To: Design team
Subject: Kick-off, continuous rotation hobby servo

Makers of robot kits and school robots keep asking us for a drive that turns wheels, winches and turntables without end, yet bolts in and plugs in like any standard-size hobby servo. We will build 200,000 a year on our own lines, from our own tooling. Parts should go together along straight lines, with no hand adjustment of mechanical parts.

**What it must do, at 6 V**
- Carry 1 kg hung at 10 mm from the shaft axis (0.098 N m), for up to an hour at a time.
- Stall torque 0.34 N m.
- 81 rpm unloaded, both ways. Speed may fall with load.
- Draw no more than 6.6 W at stall.
- Survive a jammed wheel at full command until somebody notices.

**Control**
- Supply 3 to 6 V.
- One pulse of 0.5 to 2.5 ms every 20 ms: 1.5 ms is standstill, 1.0 ms or less full speed clockwise, 2.0 ms or more full speed counterclockwise. The user must never have to trim the standstill point.

**What it fits**
- Existing brackets: the body goes through an opening of 41 x 20.5 mm, and the servo rests on the plate round it.
- Four fixing points on 49.5 x 10 mm, for rubber bushes of 4.4 mm.
- Shaft axis 10.2 mm from the middle of that pattern, on its long centreline.
- At most 30 mm below the mounting plane and 20 mm above it, shaft included.
- Existing horns and wheels: 25-tooth servo spline, 5.9 mm outside, at least 4 mm of it free, held by a 3 mm thread-forming screw.
- Three-way JR-type servo plug for 0.64 mm square pins at 2.54 mm pitch, on a lead of at least 250 mm that leaves at the shaft's end of the body.

**Other limits**
- Mass up to 50 g with the lead.
- Indoor use, 0 to 40 °C, some dust, no water.
- A user with a screwdriver must be able to reach the gears.

Processes, materials and suppliers are open.

The designer's answer:

Heights are from the mounting plane unless stated; x runs along the body from its middle, and the shaft is at x = -10.2.

**1. What the loads amount to**
- Rated: 9.8 N at 10 mm is 0.098 N m, and the same 9.8 N pulls the shaft sideways.
- Stall: 0.34 N m with an ordinary train. For that I reckon with an efficiency of 65%: acetal gears would give about 69%, but mine are of PEEK, which tends to rub more. With fresh grease it may reach 79%, so the teeth must bear 0.34 x 79/65 = 0.41 N m.

**2. How much ratio fits in a 20 mm wide body**
- A 17 mm motor is about the largest that fits between 1.3 mm walls. I choose a brushed one, 17 x 18 mm, with 3 mN m and 1.05 A at stall, and 15,000 rpm free. With 14,200 rpm any drag in the train would take the servo below 81 rpm, and 1.1 A would leave nothing of the 6.6 W for the controller. The motor needs low losses for this and may cost more.
- The ratio is 49/10 x 52/11 x 32/10 x 26/11 = 175. That gives 0.003 x 175 x 0.65 = 0.34 N m and, without drag, 15,000/175 = 86 rpm.
- Three meshes would need 5.6 : 1 each. With 11 teeth of module 0.6, the last wheel would be 0.6 x 62 = 37 mm across. Four meshes it is.
- Four meshes in a row add up to 11.1 + 9.45 + 9.45 + 8.85 = 38.9 mm of centres before any wheel radius. I fold the train back and forth between two pins, at x = 0.9 and 10.35. The motor stands at x = 9.75, almost under the second pin.

**3. What a jam asks of the teeth**
- Modules rise with torque: 0.3, 0.3, 0.45 and 0.6. At stall the last mesh carries 410 N mm / 7.8 mm = 53 N.
- With one tooth bearing all, I estimate 46 MPa at the root, and the notch there adds to that locally. Acetal would yield at about 45 MPa when 60 °C warm; PEEK holds about 80 MPa. Module 0.4 in the last mesh would raise the stress to 46 x 0.6/0.4 = 69 MPa and leave too little for the notch, so coarse teeth win over more ratio.
- Pinions are shifted outward and wheels inward by the same amount, which thickens the small roots and keeps the centres. Backlash of 0.06 to 0.09 mm comes off the pinions.
- The gears are moulded PEEK, which costs more than acetal. The motor pinion is brass, because only 0.5 mm remains between its roots and the press-fitted shaft.

**4. A gear that wears a hat**
- The second pin needs a footing, but the motor pinion is in the way. A hood over that pinion carries the pin, and gear 2 is hat-shaped to pass over the hood.
- The price is that gear 2's bore starts 2.3 mm above the middle of its wheel, so the wheel can tilt. I estimate a contact ratio of about 1.17 at nominal sizes with all play taken up, and less in looser holes. Gear bores and pin sockets are therefore held within 0.065 mm, and the motor's seat within 0.075 mm. Whether the contact ratio stays above 1 at the loose limits is still to be worked out.

**5. A shaft that carries a wheel**
- Two 6 x 10 x 3 ball bearings sit 8.4 mm apart. The load at the shaft's end is 7.3 mm beyond the upper one, which sees 9.8 x (7.3 + 8.4)/8.4 = 18 N from it.
- A plain bore with friction of 0.2 would lose 18 x 0.2 x 3 = 11 N mm, over a tenth of rated torque.
- The lower bearing sits inside the output gear, on a post of the case, so it adds no height.
- Outer rings are pressed 0.04 mm tight and inner rings slide with 0.03 mm, so at nominal sizes no pressing force crosses the balls; the seats still need tolerances.
- Gear, shaft and spline are one moulding. At the spline's root (5.4 mm, with a 2.6 mm hole) stall gives 410/29.3 = 14 MPa of shear.

**6. Three shells, split where the work is**
- Two shells would need a loose plate between motor and gears, and the gear centres would depend on one more fit. I make that deck part of a middle case: the motor enters from below, the gears from above.
- The top case carries the ears, the upper bearing and the upper pin sockets. The bottom cover holds the board and the lead.
- All three are PA6-GF30 with walls of 1.3 mm and 0.5° of draft on the outside. The body measures 40.5 x 20.2 mm at its widest.
- Four 2 x 32 mm screws pass through cover and middle case and cut 6.6 mm into the top case.

**7. Holding the motor without screws or glue**
- Its boss sits in a 4.73 mm hole, two pegs clock it, and four ribs grip the can over 12 mm. Ribs in the cover press it against the deck through the board.

**8. Standstill, jams and the lead**
- The 34 x 16.6 mm board has a controller and an H-bridge. A potentiometer would need trimming. Instead, the final test sends a true 1.5 ms pulse, which the controller stores as its stop point, with a dead band of 45 µs each way.
- The controller switches off for 20 s once the driven motor has stood still for 5 s, which it sees by the missing back-EMF, or once the winding has dropped over 4 V for 5 s. The second rule alone would never act below 4 V, and a jam would leave up to 4²/5.7 = 2.8 W in the winding. At 6 V the stalled motor draws 1.05 A, or 5.7 ohms with the bridge, so a jam averages 6.3 x 5/25 = 1.3 W. A resettable fuse covers a shorted motor.
- The ribbon leaves through a rubber grommet, squeezed by 23% so that it takes the pull off the solder joints.

**9. Making 200,000 a year**
- Shells and gears: injection moulding. Every shell opens along the shaft axis; the hood is open toward gear 1, so it needs no slide.
- Gears 1 to 3 have their teeth and bore formed in one mould half, and the output gear its teeth, journal and spline, so that they run true. Their moulds run hot, at about 180 °C, and are cut for the shrinkage of PEEK.
- Motor pinion: turned, reamed and hobbed on its bore.
- Board: etched and reflowed. Grommet: moulded NBR. Label: die-cut PET film.
- Bought: motor, bearings, hardened 1.5 mm pins, screws, ribbon, plug and contacts.

**10. Putting it together**
1. Press both pins into the middle case.
2. Press the pinion onto the motor shaft, with the shaft's rear end on an anvil. Push the motor in from below.
3. Lay on the board, with lead and grommet attached, and solder the motor's tags.
4. Drop in gear 1, gear 2, the output gear with its bearing, then gear 3, whose wheel overlaps the others.
5. Grease, and lower the top case with its bearing.
6. Seat the grommet, fit the cover and drive four screws.
7. Store the stop point, test, and stick on the label.

For service, the four screws free the top case and the gears lift off. Changing the motor means unsoldering two tags.

**11. Check against the brief**
- Rated load for an hour: to be tested. The current is about 0.42 A, so the winding makes 0.42² x 5.7 = 1 W. How warm the gears get at 40 °C, with friction added, must be calculated; the tooth sum assumes 60 °C.
- Stall torque: 0.34 N m by calculation, with no margin beyond the allowance for PEEK. The 65% efficiency and the torque are to be tested. At 40 °C the winding resists about 8% more, which leaves 0.34/1.08 = 0.31 N m: a miss, until a motor is found that gives 3 mN m at that heat.
- Speed: 86 rpm by calculation from the motor's free speed, without drag in the train. A drag of 3 x (15,000 - 81 x 175)/15,000 = 0.16 mN m at the motor brings it down to 81; to be tested.
- Power at stall: 6 x 1.05 = 6.3 W for the motor. That leaves 0.3 W, or 50 mA, for the controller, which takes a few milliamps; to be tested. At 0 °C the winding resists 8% less and may draw 6.3/0.92 = 6.8 W: missed, so the controller needs a current limit, which the circuit lacks.
- Jammed wheel: to be tested. A hot stall puts a nominal 46 MPa on the tooth roots, against about 80 for PEEK at 60 °C, and the notch at the tooth root adds to the 46 locally. That peak returns every 25 s, so its fatigue has to be calculated before release. The cut-out is meant for any supply, but its firmware isn't written yet; a jam averages 1.3 W at 6 V, and less below.
- Supply, pulse and standstill: to be tested; the firmware is separate work.
- Opening: the case fits, 40.5 x 20.2 mm in 41 x 20.5. The grommet stands 5.9 mm out, so the servo goes in tilted, lead first. The diagonal above the grommet is √(40.5² + 4.8²) = 40.8 mm, which suits thin plates; thick ones are to be tested.
- Fixing pattern and shaft position: met, 49.5 x 10 mm and 10.2 mm from its middle. Draft narrows the holes from 4.4 to 4.3 mm at the mounting plane, which rubber bushes take up.
- Height: met, 26.9 mm of 30 below (screw heads included) and 16.9 mm of 20 above.
- Spline and screw: 25 teeth with 4.4 mm free, the last 0.4 mm of it bevelled, and a pilot of about 2.5 mm. Draft takes the outside from 5.93 mm at the case to 5.85 mm at the tip, so the fit of existing horns is to be tested.
- Plug and lead: met, three ways at 2.54 mm, and 300 mm against 250, leaving at the shaft's end.
- Mass: 43.8 g is the specified figure with the lead, not a sum of the parts; to be weighed.
- Temperature and dust: to be tested. Shaft and seams have no seals.
- Access to the gears: met, by four cross-recessed screws from below.
- Assembly along straight lines: met, as each part goes in from one direction; the stop point is set electrically.

design.py (build123d, millimetres) builds the pieces and their assembly, and ends with product, the parts list, where each made piece names the folder of its shop programs. Its other words: bodies: what moves as one, the first standing still; joins: how the copies of a body hold; joints: a tree, each at 0 in the pose drawn; couples: gears, screws, belts and cables; cables: drawn only; order: each copy with the way it comes from, and how far; show: about six seconds of the product at work; yearly: how many are made in a year; spec: the ratings, loads, sizes and flows of such a product; drives: what moves each axis; tools: tool points with their payload; tolerances: datums, sizes and fits that matter, by piece.

FILE: design.py
"""Standard-size continuous-rotation servo: three nylon shells, four PEEK gears, brushed motor and driver board."""

import math

from build123d import *


# Case
CASE_L, CASE_W, CASE_R = 40.5, 20.2, 1.3  # at the lower seam, where it is widest
DRAFT = 0.5  # degrees; the case narrows by it toward the top
WALL = 1.3
SKIN = 1.2  # floor, deck and roof
COVER_H = 6.7
MIDDLE_H = 19.9
LEAN = MIDDLE_H * math.tan(math.radians(DRAFT))  # the upper seam lies this far inside the lower one
TONGUE_T, TONGUE_H, TONGUE_PLAY = 0.4, 0.6, 0.1
TONGUE_SIDE, TONGUE_END = 30, 10  # lengths
LEAD_IN = 0.3
EDGE_R = 0.2
INSIDE_R = 0.4

# Seats are plain and full round, sized by ground core pins; a floor or shoulder stops what goes in
PRESS, SLIP = 0.04, 0.03  # on the diameter: tight, and free
PIN_PRESS = 0.015  # more would crack a pin's boss
CRUSH = 0.04  # what the crest of a rib gives

# The holes that set the gears' centres are held closer than the rest of a moulding: under and over the size as drawn
BORE_BAND, MOTOR_SEAT_BAND = [-0.03, 0.035], [-0.03, 0.045]
LOWER_SOCKET_BAND, UPPER_SOCKET_BAND = [-0.015, 0.05], [-0.02, 0.045]

# Case screws
SCREW_X, SCREW_Y = 17.8, 7.7
SCREW_D, SCREW_L, SCREW_THREAD_L, SCREW_PITCH = 2, 32, 10, 0.6
HEAD_D, HEAD_H = 3.4, 1.5
SCREW_HOLE, PILOT_D, PILOT_DEPTH = 2.2, 1.7, 7.4
CORNER_R = 2  # screw bosses
SCREWS = [(sx * SCREW_X, sy * SCREW_Y) for sx in (-1, 1) for sy in (-1, 1)]

# Bottom cover, heights from its underside
BEVEL_H, BEVEL_IN = 2.7, 1.2
HEAD_SEAT, HEAD_ROOM = 1.2, 2.1
NOTCH_W, NOTCH_H = 7, 3.4  # for the grommet
LEDGE_T, LEDGE_IN = 1, 6.2  # round-crested ribs under the board's edges
MOTOR_LEDGE_X, MOTOR_LEDGE_L = 4.5, 6  # two such ribs behind the motor, on each side of its axis

# Top case, heights from the upper seam
SHOULDER_Z, STEP_Z, CROWN_Z, PAD_Z = 8.4, 8.8, 10.8, 11.2
STEP_IN = 0.55
ROUND_D, CROWN_W, CROWN_BLEND = 19.5, 17.7, 5
RINGS = ((13.2, 11.8), (11.2, 12.5))  # diameter, height
SHAFT_HOLE = 6.4
PAD_X0, PAD_X1, PAD_R = 1.7, 14.2, 0.4
BUMP_R, BUMP_BLEND, ARC_R = 2.1, 0.6, 6.2
LABEL_L, LABEL_W, LABEL_R, LABEL_T, LABEL_PLAY = 10.4, 16.2, 0.8, 0.1, 0.2
LABEL_X = (PAD_X0 + PAD_X1) / 2
LABEL_Z = PAD_Z - 0.15
PANEL_X, PANEL_L, PANEL_W, PANEL_DEPTH = 17.9, 2.2, 15.4, 0.08  # shallow field at the end of the roof
EAR_SPAN, EAR_W, EAR_T, EAR_R, EAR_ROOT_R = 54.3, 18.2, 2.5, 1.2, 0.4
MOUNT_L, MOUNT_W, MOUNT_D, MOUNT_SLOT = 49.5, 10, 4.4, 2.6  # mounting pattern of a standard-size servo
RIB_T, RIB_ROOT, RIB_TIP, RIB_R = 1.3, 1.8, 0.7, 0.3

# Gear train: module, pinion teeth, wheel teeth, profile shift of the pinion, backlash; 175 : 1 in all
# a freshly greased train stalls at up to 0.41 N m and 46 MPa. PEEK yields at about 95 MPa, and at 80 when 60 C warm
MESH_1 = (0.3, 10, 49, 0.4, 0.06)  # motor to gear 1
MESH_2 = (0.3, 11, 52, 0.35, 0.06)  # gear 1 to gear 2
MESH_3 = (0.45, 10, 32, 0.25, 0.07)  # gear 2 to gear 3
MESH_4 = (0.6, 11, 26, 0.2, 0.09)  # gear 3 to the output
PRESSURE_ANGLE = 20
ROOT_ROUND = 0.4  # height of the full round between two teeth, in modules
OUTPUT_X = -10.2
MIDDLE_X = OUTPUT_X + MESH_4[0] * (MESH_4[1] + MESH_4[2]) / 2
END_X = MIDDLE_X + MESH_2[0] * (MESH_2[1] + MESH_2[2]) / 2
MOTOR_X = MIDDLE_X + MESH_1[0] * (MESH_1[1] + MESH_1[2]) / 2  # short of the end pin, so that gear 1 drops past that pin's boss

# Gear room, heights from the upper seam
DECK_Z = -4.2
THRUST_PLAY, TIP_ROOM = 0.1, 0.25  # at each end of a gear's hub; round its teeth
GEAR_1_Z, GEAR_1_FACE, GEAR_1_H = -2.8, 1, 2.7
GEAR_2_Z, GEAR_2_FACE, GEAR_2_H = -1.5, 1.2, 9.3
GEAR_3_Z, GEAR_3_FACE, GEAR_3_H = GEAR_1_Z + GEAR_1_H + THRUST_PLAY, 2.9, 7.8
OUTPUT_Z, OUTPUT_FACE = -0.3, 4.9
WEB_D, WEB_BORE, WHEEL_DROP = 7, 5, 0.5  # gear 1 is dished round its boss, so that its wheel clears the gates of gear 2
HAT_D, HAT_BORE, HAT_H, HAT_TOP = 9.6, 7.4, 4.1, 1.2  # gear 2
DISH_D, DISH_HUB, DISH_DEPTH = 10.4, 6.6, 1.1  # coring of gear 3
PIN_D, MIDDLE_PIN_L, END_PIN_L = 1.5, 15, 11
PIN_TOP, PIN_END_PLAY, PIN_BOSS = 10.1, 0.2, 4.2
END_BOSS = 3.4  # the upper boss of the end pin stays outside the teeth of gear 3
MIDDLE_PIN_Z, END_PIN_Z = PIN_TOP - MIDDLE_PIN_L, PIN_TOP - END_PIN_L
PIN_BORE = 1.55  # of the gears, as moulded
HOOD_D, HOOD_BORE, HOOD_CEILING = 6.8, 4.4, -1.4  # hood over the motor pinion
DECK_RIB_T, DECK_RIB_H = 1, 3

# Output shaft and bearings: each outer ring is pressed, and each inner ring slides
BEARING_BORE, BEARING_D, BEARING_W = 6, 10, 3  # MR106ZZ
BEARING_RACE = 7.2
UPPER_BEARING_Z, SHAFT_END_PLAY = 8.1, 0.2
RELIEF_D, RELIEF_DEPTH = 8.4, 0.2  # clears the inner ring
SEAT_BOSS = 12.4
POST_D, POST_CORE = 6.7, 3.6
HUB_D, HUB_CORE = 6.7, 3.2
SPLINE_TEETH, SPLINE_D, SPLINE_ROOT, SPLINE_TOP = 25, 5.9, 5.4, 16.9  # 25T servo spline
SPLINE_DRAFT = 0.025  # the spline is this much a side fuller at its foot than at half height
RATED_ARM = 10  # the rated load of 1 kg acts at this radius
HORN_HOLE, HORN_DEPTH = 2.5, 7.5  # pilot for the horn's 3 mm thread-forming screw

# Motor: its boss centres it, two pegs clock it, four ribs grip its can, and the cover presses it against the deck
MOTOR_Z = DECK_Z - SKIN  # its front face
MOTOR_D, MOTOR_L, MOTOR_PLAY = 17, 18, 0.2
MOTOR_BOSS_D, MOTOR_BOSS_H, MOTOR_REAR_D, MOTOR_REAR_H = 4.7, 1.5, 5, 0.7
MOTOR_SHAFT_D, MOTOR_SHAFT_L = 1.5, 3.7
MOTOR_HOLE_D, MOTOR_HOLE_Y = 1.6, 5  # the two fixing holes in its front face
PEG_D, PEG_H = 1.5, 1.2
ARMATURE_D, ARMATURE_L, ARMATURE_Z = 12, 9, -12
TAG_Y, TAG_W, TAG_T, TAG_L = 6, 1.3, 0.3, 1.2
PINION_L, PINION_BORE, PINION_LEAD_IN = 2, 1.48, 0.1
PARTITION_T, CRADLE_T, CRADLE_H = 1, 0.8, 12

# Board: clamped between two fingers of the middle case and the cover's ledges
BOARD_L, BOARD_W, BOARD_T = 34, 16.6, 0.8
BOARD_NOTCH_R = 3  # round each screw boss
BOARD_MOTOR_HOLE, TAG_HOLE, CORE_HOLE = 5.2, 1.6, 0.9
CORE_X = -15.4  # where the lead is soldered
FINGER_X, FINGER_T, FINGER_IN, FINGER_OUT = -8.4, 1.2, 6.8, 8.6
WAIST_W, WAIST_R, LIP_H, LIP_PLAY = 15.4, 1.5, 0.5, 0.1  # the board's waist, which the fingers' lips guide

# Lead, grommet and plug
CORE_D = 1.7
GROMMET_NOSE, GROMMET_TAPER = 5, 0.2
GROMMET_FLANGE, GROMMET_RIM = 0.9, 0.8
NECK_SQUEEZE, LEAD_SQUEEZE = 0.15, 0.1  # a side: the rubber between notch and lead is squeezed by 23%
PLUG_L, PLUG_W, PLUG_T = 14.2, 7.7, 2.6  # JR servo plug
PLUG_COLLAR_L, PLUG_COLLAR_W, PLUG_COLLAR_T = 5, 8.2, 2.9
PLUG_PITCH, PLUG_MOUTH = 2.54, 1.1  # for 0.64 square pins
WINDOW_L, LATCH_L, LATCH_W = 5.4, 2.8, 1.4
CONTACT_L, CONTACT_W, CONTACT_T, CONTACT_X = 11, 1.9, 0.1, 2.2
PLUG_AT = (5.2, -11.5, 19.4)

TWIST = {
    1: [((-26.9, -5.2, 7.7), (0.2, -1, 0.3))],
    0: [((-27.6, -2.2, 5.5), (-0.1, -1, 0.25)), ((-27.1, -5.8, 6.1), (0.3, -1, 0.1))],
    -1: [((-27.7, 0, 3.9), (-0.2, -1, -0.3)), ((-27.2, -6.2, 4.3), (0.3, -1, 0.1))],
}
WINDING = [
    ((-23.5, -9.6, 6.6), (1, -0.45, 0.05)), ((-17, -11.2, 6.6), (1, -0.1, 0)), ((0, -11.3, 6.8), (1, 0, 0)), ((17.5, -11.1, 7.4), (1, 0.05, 0.05)),
    ((22.4, -5.5, 8.1), (0.05, 1, 0.1)), ((21.7, 7.5, 9.3), (-0.1, 1, 0.1)), ((18, 11.1, 9.7), (-1, 0.05, 0.05)),
    ((-18, 11.1, 11), (-1, -0.05, 0.05)), ((-22.8, 6, 11.8), (-0.2, -1, 0.1)), ((-23.6, -4, 13), (0.1, -1, 0)),
    ((-17, -11.1, 11.8), (1, -0.1, -0.05)), ((0, -11.3, 11.9), (1, 0, 0.03)), ((17.5, -11.1, 12.8), (1, 0.05, 0.05)),
    ((22.7, -5.5, 13.4), (0.05, 1, 0.1)), ((21.8, 7.5, 15.7), (-0.1, 1, 0.15)), ((18, 11.1, 16), (-1, 0.05, 0)),
    ((-18, 11.1, 16), (-1, -0.05, 0)), ((-22.6, 6, 16.6), (-0.3, -1, 0.1)), ((-24.1, -3.5, 18.2), (0.05, -1, 0.05)),
    ((-17, -11.1, 17.9), (1, -0.1, -0.05)), ((-8, -11.3, 17.8), (1, 0, 0)), ((1.5, -11.4, 18.3), (1, 0, 0.08)),
]

# Heights above the floor: the servo stands on its screw heads
BASE = HEAD_H - HEAD_SEAT
LOWER_SEAM = BASE + COVER_H
SEAM = LOWER_SEAM + MIDDLE_H
BOARD_Z = SEAM + MOTOR_Z - MOTOR_L - BOARD_T
LEAD_Z = LOWER_SEAM - NOTCH_H / 2

ON = (Align.CENTER, Align.CENTER, Align.MIN)
UNDER = (Align.CENTER, Align.CENTER, Align.MAX)


def level(z):
    return Plane.XY.offset(z)


def disc(d, z, x=0, y=0):
    with BuildSketch(level(z)) as sketch:
        with Locations((x, y)):
            Circle(d / 2)
    return sketch.sketch


def drafted(sketch, amount, angle=DRAFT):
    """Extrusions of the sketch's faces that narrow away from its plane, or widen if the angle is negative."""
    prisms = []
    for face in sketch.faces():
        with BuildPart() as prism:
            extrude(face, amount)
            sides = prism.faces().filter_by(lambda f: abs(f.normal_at().dot(face.normal_at())) < 0.5)
            draft(sides, Plane(face), angle * math.copysign(1, amount))
        prisms.append(prism.part)
    return prisms


def rounded(sketch, amount, angle=DRAFT, radius=INSIDE_R):
    """A drafted boss or pocket whose far end is rounded into its walls."""
    with BuildPart() as prism:
        add(drafted(sketch, amount, angle))
        fillet(prism.edges().group_by(Axis.Z)[-1 if amount > 0 else 0], radius)
    return prism.part


def outline(z, inset):
    """The case's outside, so far inside its widest line."""
    with BuildSketch(level(z)) as sketch:
        RectangleRounded(CASE_L - 2 * inset, CASE_W - 2 * inset, max(CASE_R - inset, 0.5))
    return sketch.sketch


def room(z, inset, boss=CORNER_R):
    """The inside of a shell, with a screw boss in each corner."""
    with BuildSketch(level(z)) as sketch:
        Rectangle(CASE_L - 2 * (inset + WALL), CASE_W - 2 * (inset + WALL))
        with GridLocations(2 * (SCREW_X + boss), 2 * (SCREW_Y + boss), 2, 2):
            RectangleRounded(4 * boss, 4 * boss, boss, mode=Mode.SUBTRACT)
        corners = [v for v in sketch.vertices() if abs(v.X) > CASE_L / 2 - inset - WALL - 0.01 or abs(v.Y) > CASE_W / 2 - inset - WALL - 0.01]
        fillet(corners, 2 * INSIDE_R)
    return sketch.sketch


def tongues(z, inset, play=0, ends=(-1, 1)):
    """The strips along the inner edge of a rim that locate the next shell; with play, their rebates."""
    x, y = (size / 2 - inset - WALL + TONGUE_T / 2 for size in (CASE_L, CASE_W))
    with BuildSketch(level(z)) as sketch:
        with Locations((0, y), (0, -y)):
            Rectangle(TONGUE_SIDE + 2 * play, TONGUE_T + 2 * play)
        with Locations(*[(end * x, 0) for end in ends]):
            Rectangle(TONGUE_T + 2 * play, TONGUE_END + 2 * play)
    return sketch.sketch


def screw_holes(d, z):
    with BuildSketch(level(z)) as sketch:
        with Locations(*SCREWS):
            Circle(d / 2)
    return sketch.sketch


def mouth(d, z, way, x=0, y=0, size=LEAD_IN):
    """The lead-in of a bore that starts at z and runs up (1) or down (-1)."""
    return Solid.make_cone(d / 2 + size, d / 2, size, Plane((x, y, z), z_dir=(0, 0, way)))


def seat(d, z, depth, x=0):
    """The room of a round seat that runs up or down from z, with its lead-in."""
    with BuildPart() as pocket:
        extrude(disc(d, z, x), depth)
        add(mouth(d, z, math.copysign(1, depth), x))
    return pocket.part


def ledge(x, y0, y1):
    """A rib on the cover's floor, whose round crest presses on the board."""
    crest = BOARD_Z - BASE + CRUSH
    with BuildPart() as rib:
        with BuildSketch(Plane.XZ.offset(-y0)) as section:
            with Locations((x, SKIN / 2)):
                Rectangle(LEDGE_T, crest - SKIN / 2, align=(Align.CENTER, Align.MIN))
            fillet(section.vertices().group_by(Axis.Y)[-1], 0.45 * LEDGE_T)
        extrude(amount=y0 - y1)
    return rib.part


def edges_at(part, z):
    return part.edges().filter_by(lambda e: abs(e.bounding_box().min.Z - z) < 1e-3 and e.bounding_box().size.Z < 1e-3)


def polar(r, angle):
    return r * math.cos(angle), r * math.sin(angle)


def tip_radius(module, teeth, shift):
    """Pinions that are shifted outward are topped, to keep a land on the tooth."""
    return module * (teeth / 2 + 1 + shift - 0.4 * max(shift, 0))


def teeth_sketch(module, teeth, shift, thin, first, z):
    """Involute teeth with round roots; the first tooth points along the angle first."""
    alpha = math.radians(PRESSURE_ANGLE)
    base = module * teeth / 2 * math.cos(alpha)
    root, tip = module * (teeth / 2 - 1.25 + shift), tip_radius(module, teeth, shift)
    foot = root + ROOT_ROUND * module
    start = max(base, foot)

    def half(r):
        roll = math.acos(min(base / r, 1))
        return (math.pi / 2 + 2 * shift * math.tan(alpha) - thin) / teeth + math.tan(alpha) - alpha - math.tan(roll) + roll

    radii = [start + (tip - start) * (k / 4) ** 1.5 for k in range(5)]
    pitch = 2 * math.pi / teeth
    with BuildSketch(level(z)) as sketch:
        with BuildLine():
            for k in range(teeth):
                a = math.radians(first) + k * pitch
                for side in (-1, 1):
                    Spline(*[polar(r, a + side * half(r)) for r in radii])
                    if start > foot:
                        Line(polar(foot, a + side * half(foot)), polar(start, a + side * half(start)))
                ThreePointArc(polar(tip, a - half(tip)), polar(tip, a), polar(tip, a + half(tip)))
                ThreePointArc(polar(foot, a + half(foot)), polar(root, a + pitch / 2), polar(foot, a + pitch - half(foot)))
        make_face()
    return sketch.sketch


def pinion(mesh, toward, z):
    """A tooth points toward the wheel. The backlash comes off the pinion, so that both are about as strong."""
    module, teeth, _, shift, backlash = mesh
    return teeth_sketch(module, teeth, shift, backlash / module, toward, z)


def wheel(mesh, toward, z):
    """A gap points toward the pinion."""
    module, _, teeth, shift, _ = mesh
    return teeth_sketch(module, teeth, -shift, 0, toward + 180 / teeth, z)


def wheel_room(mesh):
    """The diameter that a wheel needs to turn in."""
    module, _, teeth, shift, _ = mesh
    return 2 * (tip_radius(module, teeth, -shift) + TIP_ROOM)


def crown(z, inset=0):
    """The raised roof over the gears: round about the shaft, straight to the end of the pad."""
    with BuildSketch(level(z)) as sketch:
        with Locations((OUTPUT_X, 0)):
            Circle(ROUND_D / 2 - inset)
            Rectangle(PAD_X1 - OUTPUT_X - inset, CROWN_W - 2 * inset, align=(Align.MIN, Align.CENTER))
        fillet(sketch.vertices().filter_by_position(Axis.X, OUTPUT_X + 1, 0), CROWN_BLEND)
        fillet(sketch.vertices().group_by(Axis.X)[-1], PAD_R + inset / 2)
        with Locations((END_X, 0)):
            Circle(ARC_R - inset)
    return sketch.sketch


def make_top_case():
    wall_x = CASE_L / 2 - LEAN
    with BuildPart() as top:
        add(rounded(outline(0, LEAN), SHOULDER_Z, radius=EDGE_R))
        add(rounded(outline(SHOULDER_Z, LEAN + STEP_IN), STEP_Z - SHOULDER_Z, radius=EDGE_R))

        # Ears, each with a sloping rib and two slotted holes
        with BuildSketch(mode=Mode.PRIVATE) as ears:
            RectangleRounded(EAR_SPAN, EAR_W, EAR_R)
        add(rounded(ears.sketch, EAR_T, 2 * DRAFT, EDGE_R))
        fillet(edges_at(top, EAR_T).filter_by(Axis.Y).filter_by(lambda e: abs(e.center().X) < wall_x + 1), EAR_ROOT_R)
        tip = EAR_SPAN / 2 - EAR_T * math.tan(math.radians(2 * DRAFT))
        with BuildPart() as ribs:
            with BuildSketch(Plane.XZ):
                Polygon((-tip, EAR_T - 1), (tip, EAR_T - 1), (tip, EAR_T + RIB_TIP), (wall_x - WALL / 2, EAR_T + RIB_ROOT), (WALL / 2 - wall_x, EAR_T + RIB_ROOT), (-tip, EAR_T + RIB_TIP), align=None)
            extrude(amount=RIB_T / 2, both=True)
            fillet(ribs.edges().filter_by(lambda e: e.bounding_box().min.Z > EAR_T and (e.length > RIB_T + 0.1 or abs(e.center().X) > wall_x)), RIB_R)
        with BuildSketch(level(EAR_T), mode=Mode.PRIVATE) as holes:
            with GridLocations(MOUNT_L, MOUNT_W, 2, 2):
                Circle(MOUNT_D / 2)
            with GridLocations(MOUNT_L + MOUNT_D, MOUNT_W, 2, 2):
                Rectangle(MOUNT_D, MOUNT_SLOT)
        add(drafted(holes.sketch, -EAR_T, 2 * DRAFT), mode=Mode.SUBTRACT)

        # Crown, label pad and the two rings round the shaft
        foot = SHOULDER_Z - 1
        add(rounded(crown(foot), CROWN_Z - foot, radius=EDGE_R))
        with BuildSketch(level(foot), mode=Mode.PRIVATE) as pad:
            with Locations((LABEL_X, 0)):
                RectangleRounded(PAD_X1 - PAD_X0, CROWN_W, PAD_R)
            with Locations((PAD_X0, 0)):
                Circle(BUMP_R)
            fillet(pad.vertices().filter_by(lambda v: abs(abs(v.Y) - BUMP_R) < 0.01), BUMP_BLEND)
        add(rounded(pad.sketch, PAD_Z - foot, radius=EDGE_R))
        for d, z in RINGS:
            add(rounded(disc(d, CROWN_Z, OUTPUT_X), z - CROWN_Z, 2 * DRAFT, EDGE_R))
        with BuildSketch(level(PAD_Z)):
            with Locations((LABEL_X, 0)):
                RectangleRounded(LABEL_L + 2 * LABEL_PLAY, LABEL_W + 2 * LABEL_PLAY, LABEL_R + LABEL_PLAY)
        extrude(amount=LABEL_Z - PAD_Z, mode=Mode.SUBTRACT)
        with BuildSketch(level(STEP_Z)):
            with Locations((PANEL_X, 0)):
                RectangleRounded(PANEL_L, PANEL_W, PAD_R)
        extrude(amount=-PANEL_DEPTH, mode=Mode.SUBTRACT)

        # Gear room and the rebates for the middle case's tongues
        add(rounded(room(0, LEAN), STEP_Z - SKIN), mode=Mode.SUBTRACT)
        add(rounded(crown(0, WALL), CROWN_Z - SKIN), mode=Mode.SUBTRACT)
        add(drafted(disc(wheel_room(MESH_3) + EDGE_R, 0, MIDDLE_X), UPPER_BEARING_Z), mode=Mode.SUBTRACT)
        extrude(tongues(0, LEAN, TONGUE_PLAY), TONGUE_H + 2 * TONGUE_PLAY, mode=Mode.SUBTRACT)

        # Seat of the upper bearing
        ceiling = CROWN_Z - SKIN
        add(drafted(disc(SEAT_BOSS, ceiling, OUTPUT_X), UPPER_BEARING_Z - ceiling, 2 * DRAFT))
        add(seat(BEARING_D - PRESS, UPPER_BEARING_Z, BEARING_W, OUTPUT_X), mode=Mode.SUBTRACT)
        for d, depth in ((RELIEF_D, BEARING_W + RELIEF_DEPTH), (SHAFT_HOLE, RINGS[-1][1] - UPPER_BEARING_Z)):
            extrude(disc(d, UPPER_BEARING_Z, OUTPUT_X), depth, mode=Mode.SUBTRACT)

        # Sockets of the gear pins, a slip fit, so that the pins stay in the deck; their bosses hold the gears down
        for x, boss, gear_top in ((MIDDLE_X, PIN_BOSS, GEAR_3_Z + GEAR_3_H), (END_X, END_BOSS, GEAR_2_Z + GEAR_2_H)):
            boss_z = gear_top + THRUST_PLAY
            add(drafted(disc(boss, ceiling, x), boss_z - ceiling, 2 * DRAFT))
            add(seat(PIN_D + SLIP, boss_z, PIN_TOP + PIN_END_PLAY - boss_z, x), mode=Mode.SUBTRACT)

        # Pilot holes of the case screws
        extrude(screw_holes(PILOT_D, 0), PILOT_DEPTH, mode=Mode.SUBTRACT)
        add([mouth(PILOT_D, 0, 1, x, y) for x, y in SCREWS], mode=Mode.SUBTRACT)
    return top.part


def motor_bore():
    """The hole that centres the motor's boss and, narrowing above it, the inside of the hood."""
    floor = MOTOR_Z + MOTOR_BOSS_H + MOTOR_PLAY
    with BuildPart() as bore:
        add(seat(MOTOR_BOSS_D + SLIP, MOTOR_Z, floor - MOTOR_Z, MOTOR_X))
        add(drafted(disc(HOOD_BORE, floor, MOTOR_X), HOOD_CEILING - floor, 4 * DRAFT))
    return bore.part


def hood():
    """It stands over the motor pinion and carries the end pin. Toward gear 1 it is cut back for its whole height."""
    top = GEAR_2_Z + HAT_H - HAT_TOP - THRUST_PLAY
    with BuildPart() as cap:
        add(rounded(disc(HOOD_D, DECK_Z, END_X), HOOD_CEILING + SKIN - DECK_Z, 2 * DRAFT))
        add(drafted(disc(PIN_BOSS, HOOD_CEILING, END_X), top - HOOD_CEILING, 2 * DRAFT))
        add(drafted(disc(wheel_room(MESH_1), DECK_Z, MIDDLE_X), top - DECK_Z, -DRAFT), mode=Mode.SUBTRACT)
        add(seat(PIN_D - PIN_PRESS, top, END_PIN_Z - top, END_X), mode=Mode.SUBTRACT)
    return cap.part


def cradle():
    """Four ribs whose crests grip the motor's can, with their lead-in."""
    with BuildPart() as ribs:
        with BuildSketch(level(MOTOR_Z), mode=Mode.PRIVATE) as cross:
            with Locations((MOTOR_X, 0)):
                Rectangle(CRADLE_T, CASE_W - WALL)
                Rectangle(CASE_L / 2 - WALL / 2 - MOTOR_X, CRADLE_T, align=(Align.MIN, Align.CENTER))
                Rectangle(MOTOR_D / 2 + MOTOR_PLAY + PARTITION_T / 2, CRADLE_T, align=(Align.MAX, Align.CENTER))
        add(drafted(cross.sketch, -CRADLE_H))
        add(seat(MOTOR_D - PRESS, MOTOR_Z - CRADLE_H, CRADLE_H, MOTOR_X), mode=Mode.SUBTRACT)
    return ribs.part


def finger(side):
    """A rib down a side wall that reaches into the cover: its end stops the board, and its lip guides the board's waist."""
    board_top, rebate, lip = MOTOR_Z - MOTOR_L, TONGUE_H + 2 * TONGUE_PLAY - MIDDLE_H, WAIST_W / 2 + LIP_PLAY
    lean = math.tan(math.radians(DRAFT))
    corners = [(FINGER_IN, MOTOR_Z), (FINGER_IN + MOTOR_L * lean, board_top), (lip, board_top), (lip + LIP_PLAY, board_top - LIP_H),
               (FINGER_OUT - LIP_PLAY, board_top - LIP_H), (FINGER_OUT, rebate), (CASE_W / 2 - WALL / 2, rebate), (CASE_W / 2 - WALL / 2, MOTOR_Z)]
    with BuildPart() as rib:
        with BuildSketch(Plane.YZ.offset(FINGER_X)):
            Polygon(*[(side * y, z) for y, z in corners[::side]], align=None)
        extrude(amount=FINGER_T / 2, both=True)
        draft(rib.faces().filter_by(Axis.X), level(MOTOR_Z), -DRAFT)
    return rib.part


def make_middle_case():
    with BuildPart() as middle:
        add(drafted(outline(-MIDDLE_H, 0), MIDDLE_H))

        # Motor room below the deck and gear well above it
        add(rounded(room(-MIDDLE_H, 0), MIDDLE_H + MOTOR_Z), mode=Mode.SUBTRACT)
        add(rounded(room(0, LEAN), DECK_Z), mode=Mode.SUBTRACT)
        add(drafted(tongues(0, LEAN), TONGUE_H, 2 * DRAFT))
        extrude(tongues(-MIDDLE_H, 0, TONGUE_PLAY, ends=(1,)), TONGUE_H + 2 * TONGUE_PLAY, mode=Mode.SUBTRACT)

        # Hollow post of the lower bearing, with its ribs
        post_top = OUTPUT_Z + BEARING_W - RELIEF_DEPTH
        add(drafted(disc(POST_D, OUTPUT_Z, OUTPUT_X), DECK_Z - OUTPUT_Z, -DRAFT))
        extrude(disc(BEARING_BORE - SLIP, OUTPUT_Z, OUTPUT_X), post_top - OUTPUT_Z)
        chamfer(edges_at(middle, post_top), LEAD_IN)
        with BuildSketch(level(DECK_Z), mode=Mode.PRIVATE) as ribs:
            with Locations((OUTPUT_X, 0)):
                Rectangle(DECK_RIB_T, CASE_W - WALL - 2 * LEAN)
                Rectangle(CASE_L / 2 + OUTPUT_X - WALL / 2 - LEAN, DECK_RIB_T, align=(Align.MAX, Align.CENTER))
        add(drafted(ribs.sketch, DECK_RIB_H, 2 * DRAFT))
        add(drafted(disc(POST_CORE, MOTOR_Z, OUTPUT_X), post_top - SKIN - MOTOR_Z, 2 * DRAFT), mode=Mode.SUBTRACT)

        # Partition, cradle and pegs of the motor, and the board's fingers
        with BuildSketch(level(MOTOR_Z), mode=Mode.PRIVATE) as partition:
            with Locations((MOTOR_X - (MOTOR_D + PARTITION_T) / 2 - MOTOR_PLAY, 0)):
                Rectangle(PARTITION_T, CASE_W - WALL)
        add(drafted(partition.sketch, -CRADLE_H))
        add(cradle())
        for side in (-1, 1):
            add(rounded(disc(PEG_D, MOTOR_Z, MOTOR_X, side * MOTOR_HOLE_Y), -PEG_H))
            add(finger(side))

        # Boss and socket of the middle pin, which stands over the partition
        thrust_z = GEAR_1_Z - THRUST_PLAY
        add(drafted(disc(PIN_BOSS, DECK_Z, MIDDLE_X), thrust_z - DECK_Z, 2 * DRAFT))
        add(seat(PIN_D - PIN_PRESS, thrust_z, MIDDLE_PIN_Z - thrust_z, MIDDLE_X), mode=Mode.SUBTRACT)

        # Hood over the motor pinion, open toward gear 1
        add(hood())
        add(motor_bore(), mode=Mode.SUBTRACT)

        # Screw holes, cored from both ends
        for z in (0, -MIDDLE_H):
            wide = SCREW_HOLE + MIDDLE_H * math.tan(math.radians(DRAFT))
            add(drafted(screw_holes(wide, z), -MIDDLE_H / 2 - z), mode=Mode.SUBTRACT)
    return middle.part


def make_bottom_cover():
    slant = (COVER_H - BEVEL_H) * math.tan(math.radians(DRAFT))
    bevel = math.degrees(math.atan(BEVEL_IN / BEVEL_H))
    with BuildPart() as cover:
        add(drafted(outline(COVER_H, 0), BEVEL_H - COVER_H))
        add(drafted(outline(BEVEL_H, slant), -BEVEL_H, bevel))

        # Inside, which follows the bevel
        add(drafted(room(COVER_H, 0), BEVEL_H - COVER_H), mode=Mode.SUBTRACT)
        add(drafted(room(BEVEL_H, slant, HEAD_ROOM + SKIN / 2), SKIN - BEVEL_H, bevel), mode=Mode.SUBTRACT)
        add(drafted(tongues(COVER_H, 0, ends=(1,)), TONGUE_H, 2 * DRAFT))

        # Ribs that press the board against the fingers and the motor; behind the motor the floor springs
        for side in (-1, 1):
            add(ledge(FINGER_X, side * LEDGE_IN, side * (CASE_W / 2 - WALL + 0.2)))
            add(ledge(MOTOR_X + side * MOTOR_LEDGE_X, -MOTOR_LEDGE_L / 2, MOTOR_LEDGE_L / 2))

        # Corner recesses and holes for the screws
        with BuildSketch(mode=Mode.PRIVATE) as recesses:
            with GridLocations(2 * (SCREW_X + HEAD_ROOM), 2 * (SCREW_Y + HEAD_ROOM), 2, 2):
                RectangleRounded(4 * HEAD_ROOM, 4 * HEAD_ROOM, HEAD_ROOM)
        add(drafted(recesses.sketch, HEAD_SEAT, 4 * DRAFT), mode=Mode.SUBTRACT)
        add(drafted(screw_holes(SCREW_HOLE + 0.1, COVER_H), HEAD_SEAT - COVER_H), mode=Mode.SUBTRACT)

        # Notch for the grommet
        with BuildSketch(level(COVER_H), mode=Mode.PRIVATE) as notch:
            with Locations((-CASE_L / 2, 0)):
                Rectangle(3 * WALL, NOTCH_W)
        add(drafted(notch.sketch, -NOTCH_H, 2 * DRAFT), mode=Mode.SUBTRACT)
    return cover.part


def make_gear_1():
    with BuildPart() as gear:
        extrude(wheel(MESH_1, 0, -WHEEL_DROP), GEAR_1_FACE)
        add(rounded(disc(WEB_D, GEAR_1_FACE - WHEEL_DROP), WHEEL_DROP, 10 * DRAFT, EDGE_R))
        add(rounded(disc(WEB_BORE, -WHEEL_DROP), WHEEL_DROP, 10 * DRAFT, EDGE_R), mode=Mode.SUBTRACT)
        extrude(pinion(MESH_2, 0, GEAR_1_FACE), GEAR_1_H - GEAR_1_FACE)
        add(seat(PIN_BORE, 0, GEAR_1_H), mode=Mode.SUBTRACT)
    return gear.part


def make_gear_2():
    with BuildPart() as gear:
        extrude(wheel(MESH_2, 180, 0), GEAR_2_FACE)
        add(drafted(disc(HAT_D, GEAR_2_FACE), HAT_H - GEAR_2_FACE, 2 * DRAFT))
        fillet(edges_at(gear, HAT_H), 0.6)
        add(rounded(disc(HAT_BORE, 0), HAT_H - HAT_TOP, 2 * DRAFT), mode=Mode.SUBTRACT)
        extrude(pinion(MESH_3, 180, HAT_H), GEAR_2_H - HAT_H)
        add(seat(PIN_BORE, HAT_H - HAT_TOP, GEAR_2_H), mode=Mode.SUBTRACT)
    return gear.part


def make_gear_3():
    with BuildPart() as gear:
        extrude(pinion(MESH_4, 180, 0), GEAR_3_H - GEAR_3_FACE)
        extrude(wheel(MESH_3, 0, GEAR_3_H - GEAR_3_FACE), GEAR_3_FACE)
        with BuildSketch(level(GEAR_3_H), mode=Mode.PRIVATE) as dish:
            Circle(DISH_D / 2)
            Circle(DISH_HUB / 2, mode=Mode.SUBTRACT)
        add(rounded(dish.sketch, -DISH_DEPTH, 10 * DRAFT), mode=Mode.SUBTRACT)
        add(seat(PIN_BORE, 0, GEAR_3_H), mode=Mode.SUBTRACT)
    return gear.part


def make_output_gear():
    shoulder, journal, top = (z - OUTPUT_Z for z in (UPPER_BEARING_Z - SHAFT_END_PLAY, UPPER_BEARING_Z + BEARING_W, SPLINE_TOP))
    with BuildPart() as gear:
        # 25T spline, bevelled at its end
        with BuildSketch(level(journal), mode=Mode.PRIVATE) as spline:
            step = 2 * math.pi / SPLINE_TEETH
            tooth = ((SPLINE_ROOT, -0.42), (SPLINE_D, -0.12), (SPLINE_D, 0.12), (SPLINE_ROOT, 0.42))
            Polygon(*[polar(d / 2 + SPLINE_DRAFT, (k + part) * step) for k in range(SPLINE_TEETH) for d, part in tooth], align=None)
        add(drafted(spline.sketch, top - journal))
        with BuildSketch(Plane.XZ):
            Polygon((SPLINE_D / 2 - 0.45, top), (SPLINE_D / 2 + 0.45, top - 0.9), (SPLINE_D / 2 + 0.45, top), align=None)
        revolve(axis=Axis.Z, mode=Mode.SUBTRACT)

        # Wheel, hub and journal
        extrude(wheel(MESH_4, 0, 0), OUTPUT_FACE)
        add(drafted(disc(HUB_D, OUTPUT_FACE), shoulder - OUTPUT_FACE))
        fillet(edges_at(gear, OUTPUT_FACE).sort_by(SortBy.LENGTH)[-1], EDGE_R)
        extrude(disc(BEARING_BORE - SLIP, shoulder), journal - shoulder)

        # Seat of the lower bearing
        add(seat(BEARING_D - PRESS, 0, BEARING_W), mode=Mode.SUBTRACT)
        extrude(disc(RELIEF_D, 0), BEARING_W + RELIEF_DEPTH, mode=Mode.SUBTRACT)
        add(drafted(disc(HUB_CORE, 0), top - HORN_DEPTH - SKIN, 2 * DRAFT), mode=Mode.SUBTRACT)

        # Hole for the horn's screw
        add(drafted(disc(HORN_HOLE + 0.1, top), -HORN_DEPTH), mode=Mode.SUBTRACT)
        add(mouth(HORN_HOLE, top, -1, size=0.4), mode=Mode.SUBTRACT)
    return gear.part


def make_motor_pinion():
    with BuildPart() as gear:
        extrude(pinion(MESH_1, 180, 0), PINION_L)
        Cylinder(PINION_BORE / 2, PINION_L, align=ON, mode=Mode.SUBTRACT)
        add(mouth(PINION_BORE, 0, 1, size=PINION_LEAD_IN), mode=Mode.SUBTRACT)
    return gear.part


def make_board():
    with BuildPart() as board:
        with BuildSketch():
            Rectangle(BOARD_L, BOARD_W)
            with GridLocations(2 * (SCREW_X + BOARD_NOTCH_R), 2 * (SCREW_Y + BOARD_NOTCH_R), 2, 2):
                RectangleRounded(4 * BOARD_NOTCH_R, 4 * BOARD_NOTCH_R, BOARD_NOTCH_R, mode=Mode.SUBTRACT)
            with Locations(*[(FINGER_X, side * (WAIST_W / 2 + WAIST_R)) for side in (-1, 1)]):
                SlotCenterToCenter(FINGER_T, 2 * WAIST_R, mode=Mode.SUBTRACT)
            with Locations((MOTOR_X, 0)):
                Circle(BOARD_MOTOR_HOLE / 2, mode=Mode.SUBTRACT)
                with GridLocations(0, 2 * TAG_Y, 1, 2):
                    Circle(TAG_HOLE / 2, mode=Mode.SUBTRACT)
            with Locations((CORE_X, 0)):
                with GridLocations(0, CORE_D, 1, 3):
                    Circle(CORE_HOLE / 2, mode=Mode.SUBTRACT)
        extrude(amount=BOARD_T)
    return board.part


def lead_way(x):
    """The ribbon's way through the grommet, which grips it."""
    with BuildSketch(Plane.YZ.offset(x)) as sketch:
        SlotCenterToCenter(2 * CORE_D, CORE_D - 2 * LEAD_SQUEEZE)
    return sketch.sketch


def make_grommet():
    """As moulded, before notch and lead squeeze it. Its origin lies on the outside of the wall, and its nose points to -x."""
    neck = WALL + 0.1
    with BuildPart() as grommet:
        for x, length in ((-GROMMET_FLANGE, GROMMET_FLANGE), (neck, GROMMET_FLANGE)):
            with BuildSketch(Plane.YZ.offset(x)):
                RectangleRounded(NOTCH_W + 2 * GROMMET_RIM, NOTCH_H + 2 * GROMMET_RIM, 0.6)
            extrude(amount=length)
        with BuildSketch(Plane.YZ):
            RectangleRounded(NOTCH_W + 2 * NECK_SQUEEZE, NOTCH_H + 2 * NECK_SQUEEZE, 0.3)
        extrude(amount=neck)
        with BuildSketch(Plane.YZ.offset(-GROMMET_FLANGE), mode=Mode.PRIVATE) as nose:
            RectangleRounded(NOTCH_W + GROMMET_TAPER, NOTCH_H + GROMMET_TAPER, 0.6)
        add(drafted(nose.sketch, -GROMMET_NOSE, math.degrees(math.atan(GROMMET_TAPER / GROMMET_NOSE))))
        extrude(lead_way(neck + GROMMET_FLANGE), -neck - 2 * GROMMET_FLANGE - GROMMET_NOSE, mode=Mode.SUBTRACT)
    return grommet.part


def make_label():
    with BuildPart() as label:
        with BuildSketch():
            RectangleRounded(LABEL_L, LABEL_W, LABEL_R)
        extrude(amount=LABEL_T)
    return label.part


def make_motor_can():
    """With its magnet, its plastic brush cap and its tags as one piece"""
    with BuildPart() as can:
        Cylinder(MOTOR_D / 2, MOTOR_L, align=UNDER)
        fillet(edges_at(can, 0), 0.8)
        chamfer(edges_at(can, -MOTOR_L), LEAD_IN)
        Cylinder(MOTOR_BOSS_D / 2, MOTOR_BOSS_H, align=ON)
        with Locations((0, 0, -MOTOR_L)):
            Cylinder(MOTOR_REAR_D / 2, MOTOR_REAR_H, align=UNDER)
            with GridLocations(0, 2 * TAG_Y, 1, 2):
                Box(TAG_W, TAG_T, TAG_L, align=UNDER)
        extrude(disc(ARMATURE_D + 0.5, -0.6), 2.1 - MOTOR_L, mode=Mode.SUBTRACT)  # inside the ring magnet
        extrude(disc(MOTOR_SHAFT_D + 0.04, MOTOR_BOSS_H), -MOTOR_BOSS_H - MOTOR_L - MOTOR_REAR_H, mode=Mode.SUBTRACT)  # open at the rear, for an anvil
        with GridLocations(0, 2 * MOTOR_HOLE_Y, 1, 2):
            Hole(MOTOR_HOLE_D / 2, PEG_H)
    return can.part


def make_motor_rotor():
    with BuildPart() as rotor:
        extrude(disc(MOTOR_SHAFT_D, MOTOR_SHAFT_L), -MOTOR_SHAFT_L - MOTOR_L - MOTOR_REAR_H)
        chamfer(edges_at(rotor, MOTOR_SHAFT_L), 0.15)
        with BuildSketch(level(ARMATURE_Z)):  # three wound poles
            Circle(ARMATURE_D / 2)
            with PolarLocations(ARMATURE_D / 2, 3):
                Rectangle(ARMATURE_D / 2, 1.2, mode=Mode.SUBTRACT)
        extrude(amount=ARMATURE_L)
        extrude(disc(3, ARMATURE_Z), -4)  # commutator
        extrude(disc(2.5, ARMATURE_Z + ARMATURE_L), -ARMATURE_Z - ARMATURE_L - 0.7)  # thrust sleeve
    return rotor.part


def make_bearing_inner():
    with BuildPart() as ring:
        Cylinder(BEARING_RACE / 2, BEARING_W, align=ON)
        Cylinder(BEARING_BORE / 2, BEARING_W, align=ON, mode=Mode.SUBTRACT)
        chamfer(ring.edges().filter_by(GeomType.CIRCLE).group_by(SortBy.RADIUS)[0], 0.1)
    return ring.part


def make_bearing_outer():
    """With its balls and shields as one piece"""
    with BuildPart() as ring:
        Cylinder(BEARING_D / 2, BEARING_W, align=ON)
        chamfer(ring.edges().filter_by(GeomType.CIRCLE), 0.1)
        Cylinder(BEARING_RACE / 2 + 0.02, BEARING_W, align=ON, mode=Mode.SUBTRACT)
        for z, depth in ((0, 0.15), (BEARING_W, -0.15)):
            extrude(disc(BEARING_D - 1.2, z), depth, mode=Mode.SUBTRACT)
    return ring.part


def make_pin(length):
    with BuildPart() as pin:
        Cylinder(PIN_D / 2, length, align=ON)
        chamfer(pin.edges().filter_by(GeomType.CIRCLE), 0.15)
    return pin.part


def make_middle_pin():
    return make_pin(MIDDLE_PIN_L)


def make_end_pin():
    return make_pin(END_PIN_L)


def make_case_screw():
    with BuildPart() as screw:
        Cylinder(HEAD_D / 2, HEAD_H, align=ON)
        fillet(edges_at(screw, HEAD_H), 0.9)
        Cylinder(SCREW_D / 2, SCREW_L, align=UNDER)
        chamfer(edges_at(screw, -SCREW_L), 0.5)
        with BuildSketch(level(HEAD_H), mode=Mode.PRIVATE) as cross:  # cross recess
            Rectangle(2, 0.5)
            Rectangle(0.5, 2)
        add(drafted(cross.sketch, -1, 8), mode=Mode.SUBTRACT)
    return screw.part


def make_plug_housing():
    """Its origin lies in the rear face; the pins go in from +x."""
    with BuildPart() as plug:
        with BuildSketch(Plane.YZ) as body:
            Rectangle(PLUG_T, PLUG_W)
            chamfer(body.vertices().group_by(Axis.X)[0], 0.4)  # the two bevels key the plug
        extrude(amount=PLUG_L)
        chamfer(plug.faces().sort_by(Axis.X)[-1].edges(), EDGE_R)
        with BuildSketch(Plane.YZ):
            RectangleRounded(PLUG_COLLAR_T, PLUG_COLLAR_W, EDGE_R)
        extrude(amount=PLUG_COLLAR_L)
        with BuildSketch(Plane.YZ):
            with GridLocations(0, PLUG_PITCH, 1, 3):
                Rectangle(CONTACT_W, CONTACT_W)
        extrude(amount=CONTACT_X + CONTACT_L, mode=Mode.SUBTRACT)
        with BuildSketch(Plane.YZ.offset(PLUG_L), mode=Mode.PRIVATE) as mouths:
            with GridLocations(0, PLUG_PITCH, 1, 3):
                Rectangle(PLUG_MOUTH + 0.4, PLUG_MOUTH + 0.4)
        add(drafted(mouths.sketch, CONTACT_X + CONTACT_L - PLUG_L, 12), mode=Mode.SUBTRACT)
        with BuildSketch(Plane.XZ.offset(-PLUG_T / 2)):  # latch windows, each with its springy tongue
            with Locations(*[(PLUG_COLLAR_L, k * PLUG_PITCH) for k in (-1, 0, 1)]):
                Rectangle(WINDOW_L, CONTACT_W, align=(Align.MIN, Align.CENTER))
                Rectangle(LATCH_L, LATCH_W, align=(Align.MIN, Align.CENTER), mode=Mode.SUBTRACT)
        extrude(amount=PLUG_T / 2, mode=Mode.SUBTRACT)
    return plug.part


def make_plug_contact():
    with BuildPart() as contact:
        with BuildSketch(Plane.YZ):
            Rectangle(CONTACT_W, CONTACT_W)
            Rectangle(CONTACT_W - 2 * CONTACT_T, CONTACT_W - 2 * CONTACT_T, mode=Mode.SUBTRACT)
        extrude(amount=CONTACT_L)
        with Locations((CONTACT_L / 4, CONTACT_W / 2, 0)):  # open over the crimp
            Box(CONTACT_L / 2, CONTACT_W / 2, 2 * CONTACT_W, mode=Mode.SUBTRACT)
        with Locations((CONTACT_L - 4, CONTACT_W / 2, 0)):  # latch
            Box(2.4, 2 * CONTACT_T, 1)
    return contact.part


def core(k, finish):
    nose = -CASE_L / 2 - GROMMET_FLANGE - GROMMET_NOSE
    y, z = -k * CORE_D, PLUG_AT[2] + k * PLUG_PITCH
    way = [((CORE_X, y, BOARD_Z + BOARD_T + CORE_D / 2), (-1, 0, 0.7)), ((1 - CASE_L / 2 + WALL, y, LEAD_Z), (-1, 0, 0)), ((nose, y, LEAD_Z), (-1, 0, 0))]
    way += TWIST[k]
    way += [((at[0], at[1], at[2] + k * CORE_D), heading) for at, heading in WINDING]
    way += [((PLUG_AT[0], PLUG_AT[1], z), (1, 0, 0)), ((PLUG_AT[0] + CONTACT_X + CONTACT_L / 4, PLUG_AT[1], z), (1, 0, 0))]
    return {"d": CORE_D, "finish": finish, "through": [["case", list(at), list(heading)] for at, heading in way]}


def hinge(name, x, z):
    return {"name": name, "type": "hinge", "on": "case", "moves": name, "at": [x, 0, SEAM + z], "axis": [0, 0, 1]}


def couple(follows, drive, mesh, between):
    return {"follows": follows, "drive": drive, "ratio": -mesh[2] / mesh[1], "between": between}


def held(x, z, d, band):
    """The tolerance of a hole on one of the gears' axes."""
    return {"at": [x, 0, z], "d": d, "size": band}

UP, DOWN = [0, 0, 1], [0, 0, -1]
NYLON = {"material": "PA6-GF30", "finish": "#232326 plastic"}
PEEK = {"material": "PEEK", "finish": "#c9b48f plastic"}
MOTOR = "brushed DC motor 17 x 18, metal brushes, 6 V, 15000 rpm, 1.05 A and 0.003 N m at stall"
BEARING = "ball bearing MR106ZZ 6 x 10 x 3"
PLUG = "servo lead's DC power and signal plug, JR type, 3 crimp contacts at 2.54 mm, 6 V 3 A"
CASE_SCREWS = [f"Case screw-{k + 1}" for k in range(len(SCREWS))]
CONTACTS = [f"Plug contact-{k + 1}" for k in range(3)]

product = {
    "name": "Continuous-rotation servo, standard size",
    "yearly": 200000,
    "pieces": {
        "Top case": {"folder": "top_case", **NYLON},
        "Middle case": {"folder": "middle_case", **NYLON},
        "Bottom cover": {"folder": "bottom_cover", **NYLON},
        "Gear 1": {"folder": "gear_1", **PEEK},
        "Gear 2": {"folder": "gear_2", **PEEK},
        "Gear 3": {"folder": "gear_3", **PEEK},
        "Output gear": {"folder": "output_gear", **PEEK},
        "Motor pinion": {"folder": "motor_pinion", "material": "brass C360", "finish": "brass"},
        "Board": {"folder": "board", "material": "FR4", "finish": "green plastic"},
        "Grommet": {"folder": "grommet", "material": "rubber NBR", "finish": "black rubber"},
        "Label": {"folder": "label", "material": "PET", "finish": "white plastic"},
        "Motor can": {"bought": MOTOR, "material": "steel", "finish": "zinc steel", "grams": 12},
        "Motor rotor": {"bought": MOTOR, "material": "steel", "finish": "steel", "grams": 4.8},
        "Bearing inner ring": {"bought": BEARING, "material": "steel", "finish": "steel", "grams": 0.25},
        "Bearing outer ring": {"bought": BEARING, "material": "steel", "finish": "steel", "grams": 0.5},
        "Middle pin": {"bought": "hardened and ground steel gear pin 1.5 x 15", "material": "steel", "finish": "steel", "grams": 0.21},
        "End pin": {"bought": "hardened and ground steel gear pin 1.5 x 11", "material": "steel", "finish": "steel", "grams": 0.15},
        "Case screw": {"bought": "thread-forming pan head screw for plastics 2 x 32, cross recess, black zinc", "material": "steel", "finish": "blackened steel", "grams": 0.85,
                       "threads": [{"male": True, "d": SCREW_D, "pitch": -SCREW_PITCH, "from": [0, 0, SCREW_THREAD_L - SCREW_L], "to": [0, 0, -SCREW_L]}]},
        "Plug housing": {"bought": PLUG, "material": "PA6", "finish": "#2a2a2d plastic", "grams": 0.2},
        "Plug contact": {"bought": PLUG, "material": "phosphor bronze", "finish": "gold", "grams": 0.07},
    },
    "bodies": {
        "case": ["Middle case-1"],
        "output": ["Output gear-1", "Bearing outer ring-1", "Bearing inner ring-2"],
        "gear 3": ["Gear 3-1"],
        "gear 2": ["Gear 2-1"],
        "gear 1": ["Gear 1-1"],
        "rotor": ["Motor rotor-1", "Motor pinion-1"],
    },
    "joins": [
        # A pin at the loose end of the moulding's scatter is still shut in between two blind sockets
        ["Middle pin-1", "Middle case-1", "press"],
        ["End pin-1", "Middle case-1", "press"],
        ["Motor pinion-1", "Motor rotor-1", "press"],  # 0.02 tight in a reamed bore
        ["Motor can-1", "Middle case-1", "press"],  # between the cradle's ribs
        ["Board-1", "Motor can-1", "solder"],  # at the motor's two tags
        ["Bearing outer ring-1", "Output gear-1", "press"],
        ["Bearing outer ring-2", "Top case-1", "press"],
        ["Label-1", "Top case-1", "glue"],  # self-adhesive
    ],
    "tolerances": {
        "Middle case": {"features": [held(MIDDLE_X, MIDDLE_PIN_Z + PIN_D / 2, PIN_D - PIN_PRESS, LOWER_SOCKET_BAND),
                                     held(END_X, END_PIN_Z + PIN_D / 2, PIN_D - PIN_PRESS, LOWER_SOCKET_BAND),
                                     held(MOTOR_X, MOTOR_Z + SKIN / 2, MOTOR_BOSS_D + SLIP, MOTOR_SEAT_BAND)]},
        "Top case": {"features": [held(x, PIN_TOP - PIN_D / 2, PIN_D + SLIP, UPPER_SOCKET_BAND) for x in (MIDDLE_X, END_X)]},
        "Gear 1": {"features": [held(0, GEAR_1_H / 2, PIN_BORE, BORE_BAND)]},
        "Gear 2": {"features": [held(0, GEAR_2_H / 2, PIN_BORE, BORE_BAND)]},
        "Gear 3": {"features": [held(0, GEAR_3_H / 2, PIN_BORE, BORE_BAND)]},
    },
    "joints": [
        hinge("output", OUTPUT_X, UPPER_BEARING_Z),
        hinge("gear 3", MIDDLE_X, GEAR_3_Z),
        hinge("gear 2", END_X, GEAR_2_Z + HAT_H),
        hinge("gear 1", MIDDLE_X, GEAR_1_Z),
        hinge("rotor", MOTOR_X, MOTOR_Z),
    ],
    "couples": [
        couple("gear 3", "output", MESH_4, ["Gear 3-1", "Output gear-1"]),
        couple("gear 2", "gear 3", MESH_3, ["Gear 2-1", "Gear 3-1"]),
        couple("gear 1", "gear 2", MESH_2, ["Gear 1-1", "Gear 2-1"]),
        couple("rotor", "gear 1", MESH_1, ["Motor pinion-1", "Gear 1-1"]),
    ],
    "drives": [{"joint": "output", "by": ["Motor can-1", "Motor rotor-1"], "rated": 0.098, "peak": 0.34, "speed": 486, "brake": False}],
    # The rating is a torque: 1 kg on an arm of 10 mm. The horn that makes that arm is the user's, and is not built
    "tools": [{"on": "Output gear-1", "at": [OUTPUT_X + RATED_ARM, 0, SEAM + SPLINE_TOP], "payload_kg": 1}],
    # Supply: 3 to 6 V from the receiver or controller, 1.05 A at stall, by the red core (plus) and the brown one (ground) to J1.
    # 3.3 V, 5 mA: from the regulator U2, for the controller U1.
    # Signal: a pulse of 0.5 to 2.5 ms every 20 ms, by the orange core and R1 to U1, whose own pull-up holds an open line.
    # U1's firmware, which sets speed and direction and stops the motor at 1.5 ms or without a pulse, is not written here
    # There is no trimmer: the final test sends each servo a true 1.5 ms, which U1 times by its own clock and stores as its stop point;
    # a dead band of 45 us each way covers that clock's drift with heat.
    # Motor: the H-bridge Q1 to Q4 (1.5 A by its tracks), its upper gates driven by Q5 and Q6; the motor's tags are soldered into the board at M1.
    # Stall cut-out: U1 reads the motor's back-EMF through R8 and R9, and switches the bridge off for 20 s once the driven motor has stood still for 5 s,
    # at any supply, or once the winding has dropped over 4 V for 5 s.
    # The resettable fuse F1 lies in the motor's line, beside its can: it holds the 0.42 A of rated torque when hot, and opens if the motor shorts.
    # There is no brake, encoder, sensor or stop button.
    "cables": [core(1, "#4e2f27 plastic"), core(0, "#dc1c1c plastic"), core(-1, "#f9a213 plastic")],
    "order": [
        {"put": ["Middle case-1"]},
        {"put": ["Middle pin-1", "End pin-1"], "from": UP, "travel": 15},
        {"group": "motor", "steps": [
            {"put": ["Motor can-1", "Motor rotor-1"]},
            {"put": ["Motor pinion-1"], "from": UP, "travel": 5}]},  # a flat ram presses it flush with the shaft, whose rear end stands on an anvil
        {"put": ["@motor"], "from": DOWN, "travel": 25},
        # The board comes with the lead soldered on and the grommet drawn onto it; cables have no step
        {"put": ["Board-1"], "from": DOWN, "travel": 8},  # the tags are soldered once it lies on motor and fingers
        {"put": ["Gear 1-1"], "from": UP, "travel": 15},
        {"put": ["Gear 2-1"], "from": UP, "travel": 15},
        {"group": "output", "steps": [
            {"put": ["Output gear-1"]},
            {"put": ["Bearing inner ring-1", "Bearing outer ring-1"], "from": DOWN, "travel": 6}]},  # pressed by its outer ring
        {"put": ["@output"], "from": UP, "travel": 15},
        {"put": ["Gear 3-1"], "from": UP, "travel": 20},
        {"group": "top", "steps": [
            {"put": ["Top case-1"]},
            {"put": ["Bearing inner ring-2", "Bearing outer ring-2"], "from": DOWN, "travel": 12}]},  # pressed by its outer ring
        {"put": ["@top"], "from": UP, "travel": 20},  # teeth and pins are greased first; the grease is no piece
        {"put": ["Grommet-1"], "from": DOWN, "travel": 8},  # it already hangs on the lead, and is only seated here
        {"put": ["Bottom cover-1"], "from": DOWN, "travel": 10},
        {"put": CASE_SCREWS, "from": DOWN, "travel": SCREW_L + 3},
        {"put": ["Label-1"], "from": UP, "travel": 10},
        {"put": ["Plug housing-1", *CONTACTS], "from": [0, -1, 0], "travel": 10},
    ],
    "show": [
        {"move": {"output": 90}, "seconds": 1.5},
        {"move": {"output": 810}, "seconds": 1.5, "steady": True},
        {"move": {"output": 900}, "seconds": 0.5},
        {"move": {"output": 0}, "seconds": 2.5, "steady": True},
    ],
    "spec": {
        "size": [EAR_SPAN, None, SEAM + SPLINE_TOP],
        "grams": 43.8,
        "volts": 6,
        "watts": 6.3,  # at stall; 2.5 at rated torque
        "work": [{"drive": "rotor", "by": "motor", "out": "output", "newtons": 340, "rated": 3}],  # both at stall, in N mm
        "loads": [{"joint": "output", "newton_metres": 0.41}],  # the stall of a freshly greased train
    },
}

if __name__ == "__main__":
    inner, outer, screw, contact = make_bearing_inner(), make_bearing_outer(), make_case_screw(), make_plug_contact()
    assembly = Compound(children=[
        Location((0, 0, SEAM)) * make_middle_case(),  # Middle case-1
        Location((0, 0, SEAM)) * make_top_case(),  # Top case-1
        Location((0, 0, BASE)) * make_bottom_cover(),  # Bottom cover-1
        *[Location((x, y, BASE + HEAD_SEAT), (180, 0, 0)) * screw for x, y in SCREWS],  # Case screw
        Location((LABEL_X, 0, SEAM + LABEL_Z)) * make_label(),  # Label-1
        Location((OUTPUT_X, 0, SEAM + OUTPUT_Z)) * make_output_gear(),  # Output gear-1
        *[Location((OUTPUT_X, 0, SEAM + z)) * inner for z in (OUTPUT_Z, UPPER_BEARING_Z)],  # Bearing inner ring
        *[Location((OUTPUT_X, 0, SEAM + z)) * outer for z in (OUTPUT_Z, UPPER_BEARING_Z)],  # Bearing outer ring
        Location((MIDDLE_X, 0, SEAM + GEAR_3_Z)) * make_gear_3(),  # Gear 3-1
        Location((END_X, 0, SEAM + GEAR_2_Z)) * make_gear_2(),  # Gear 2-1
        Location((MIDDLE_X, 0, SEAM + GEAR_1_Z)) * make_gear_1(),  # Gear 1-1
        Location((MIDDLE_X, 0, SEAM + MIDDLE_PIN_Z)) * make_middle_pin(),  # Middle pin-1
        Location((END_X, 0, SEAM + END_PIN_Z)) * make_end_pin(),  # End pin-1
        Location((MOTOR_X, 0, SEAM + MOTOR_Z)) * make_motor_can(),  # Motor can-1
        Location((MOTOR_X, 0, SEAM + MOTOR_Z)) * make_motor_rotor(),  # Motor rotor-1
        Location((MOTOR_X, 0, SEAM + MOTOR_Z + MOTOR_SHAFT_L - PINION_L)) * make_motor_pinion(),  # Motor pinion-1
        Location((0, 0, BOARD_Z)) * make_board(),  # Board-1
        Location((-CASE_L / 2, 0, LEAD_Z)) * make_grommet(),  # Grommet-1
        Location(PLUG_AT) * make_plug_housing(),  # Plug housing-1
        *[Location((PLUG_AT[0] + CONTACT_X, PLUG_AT[1], PLUG_AT[2] + k * PLUG_PITCH)) * contact for k in (1, 0, -1)],  # Plug contact
    ])
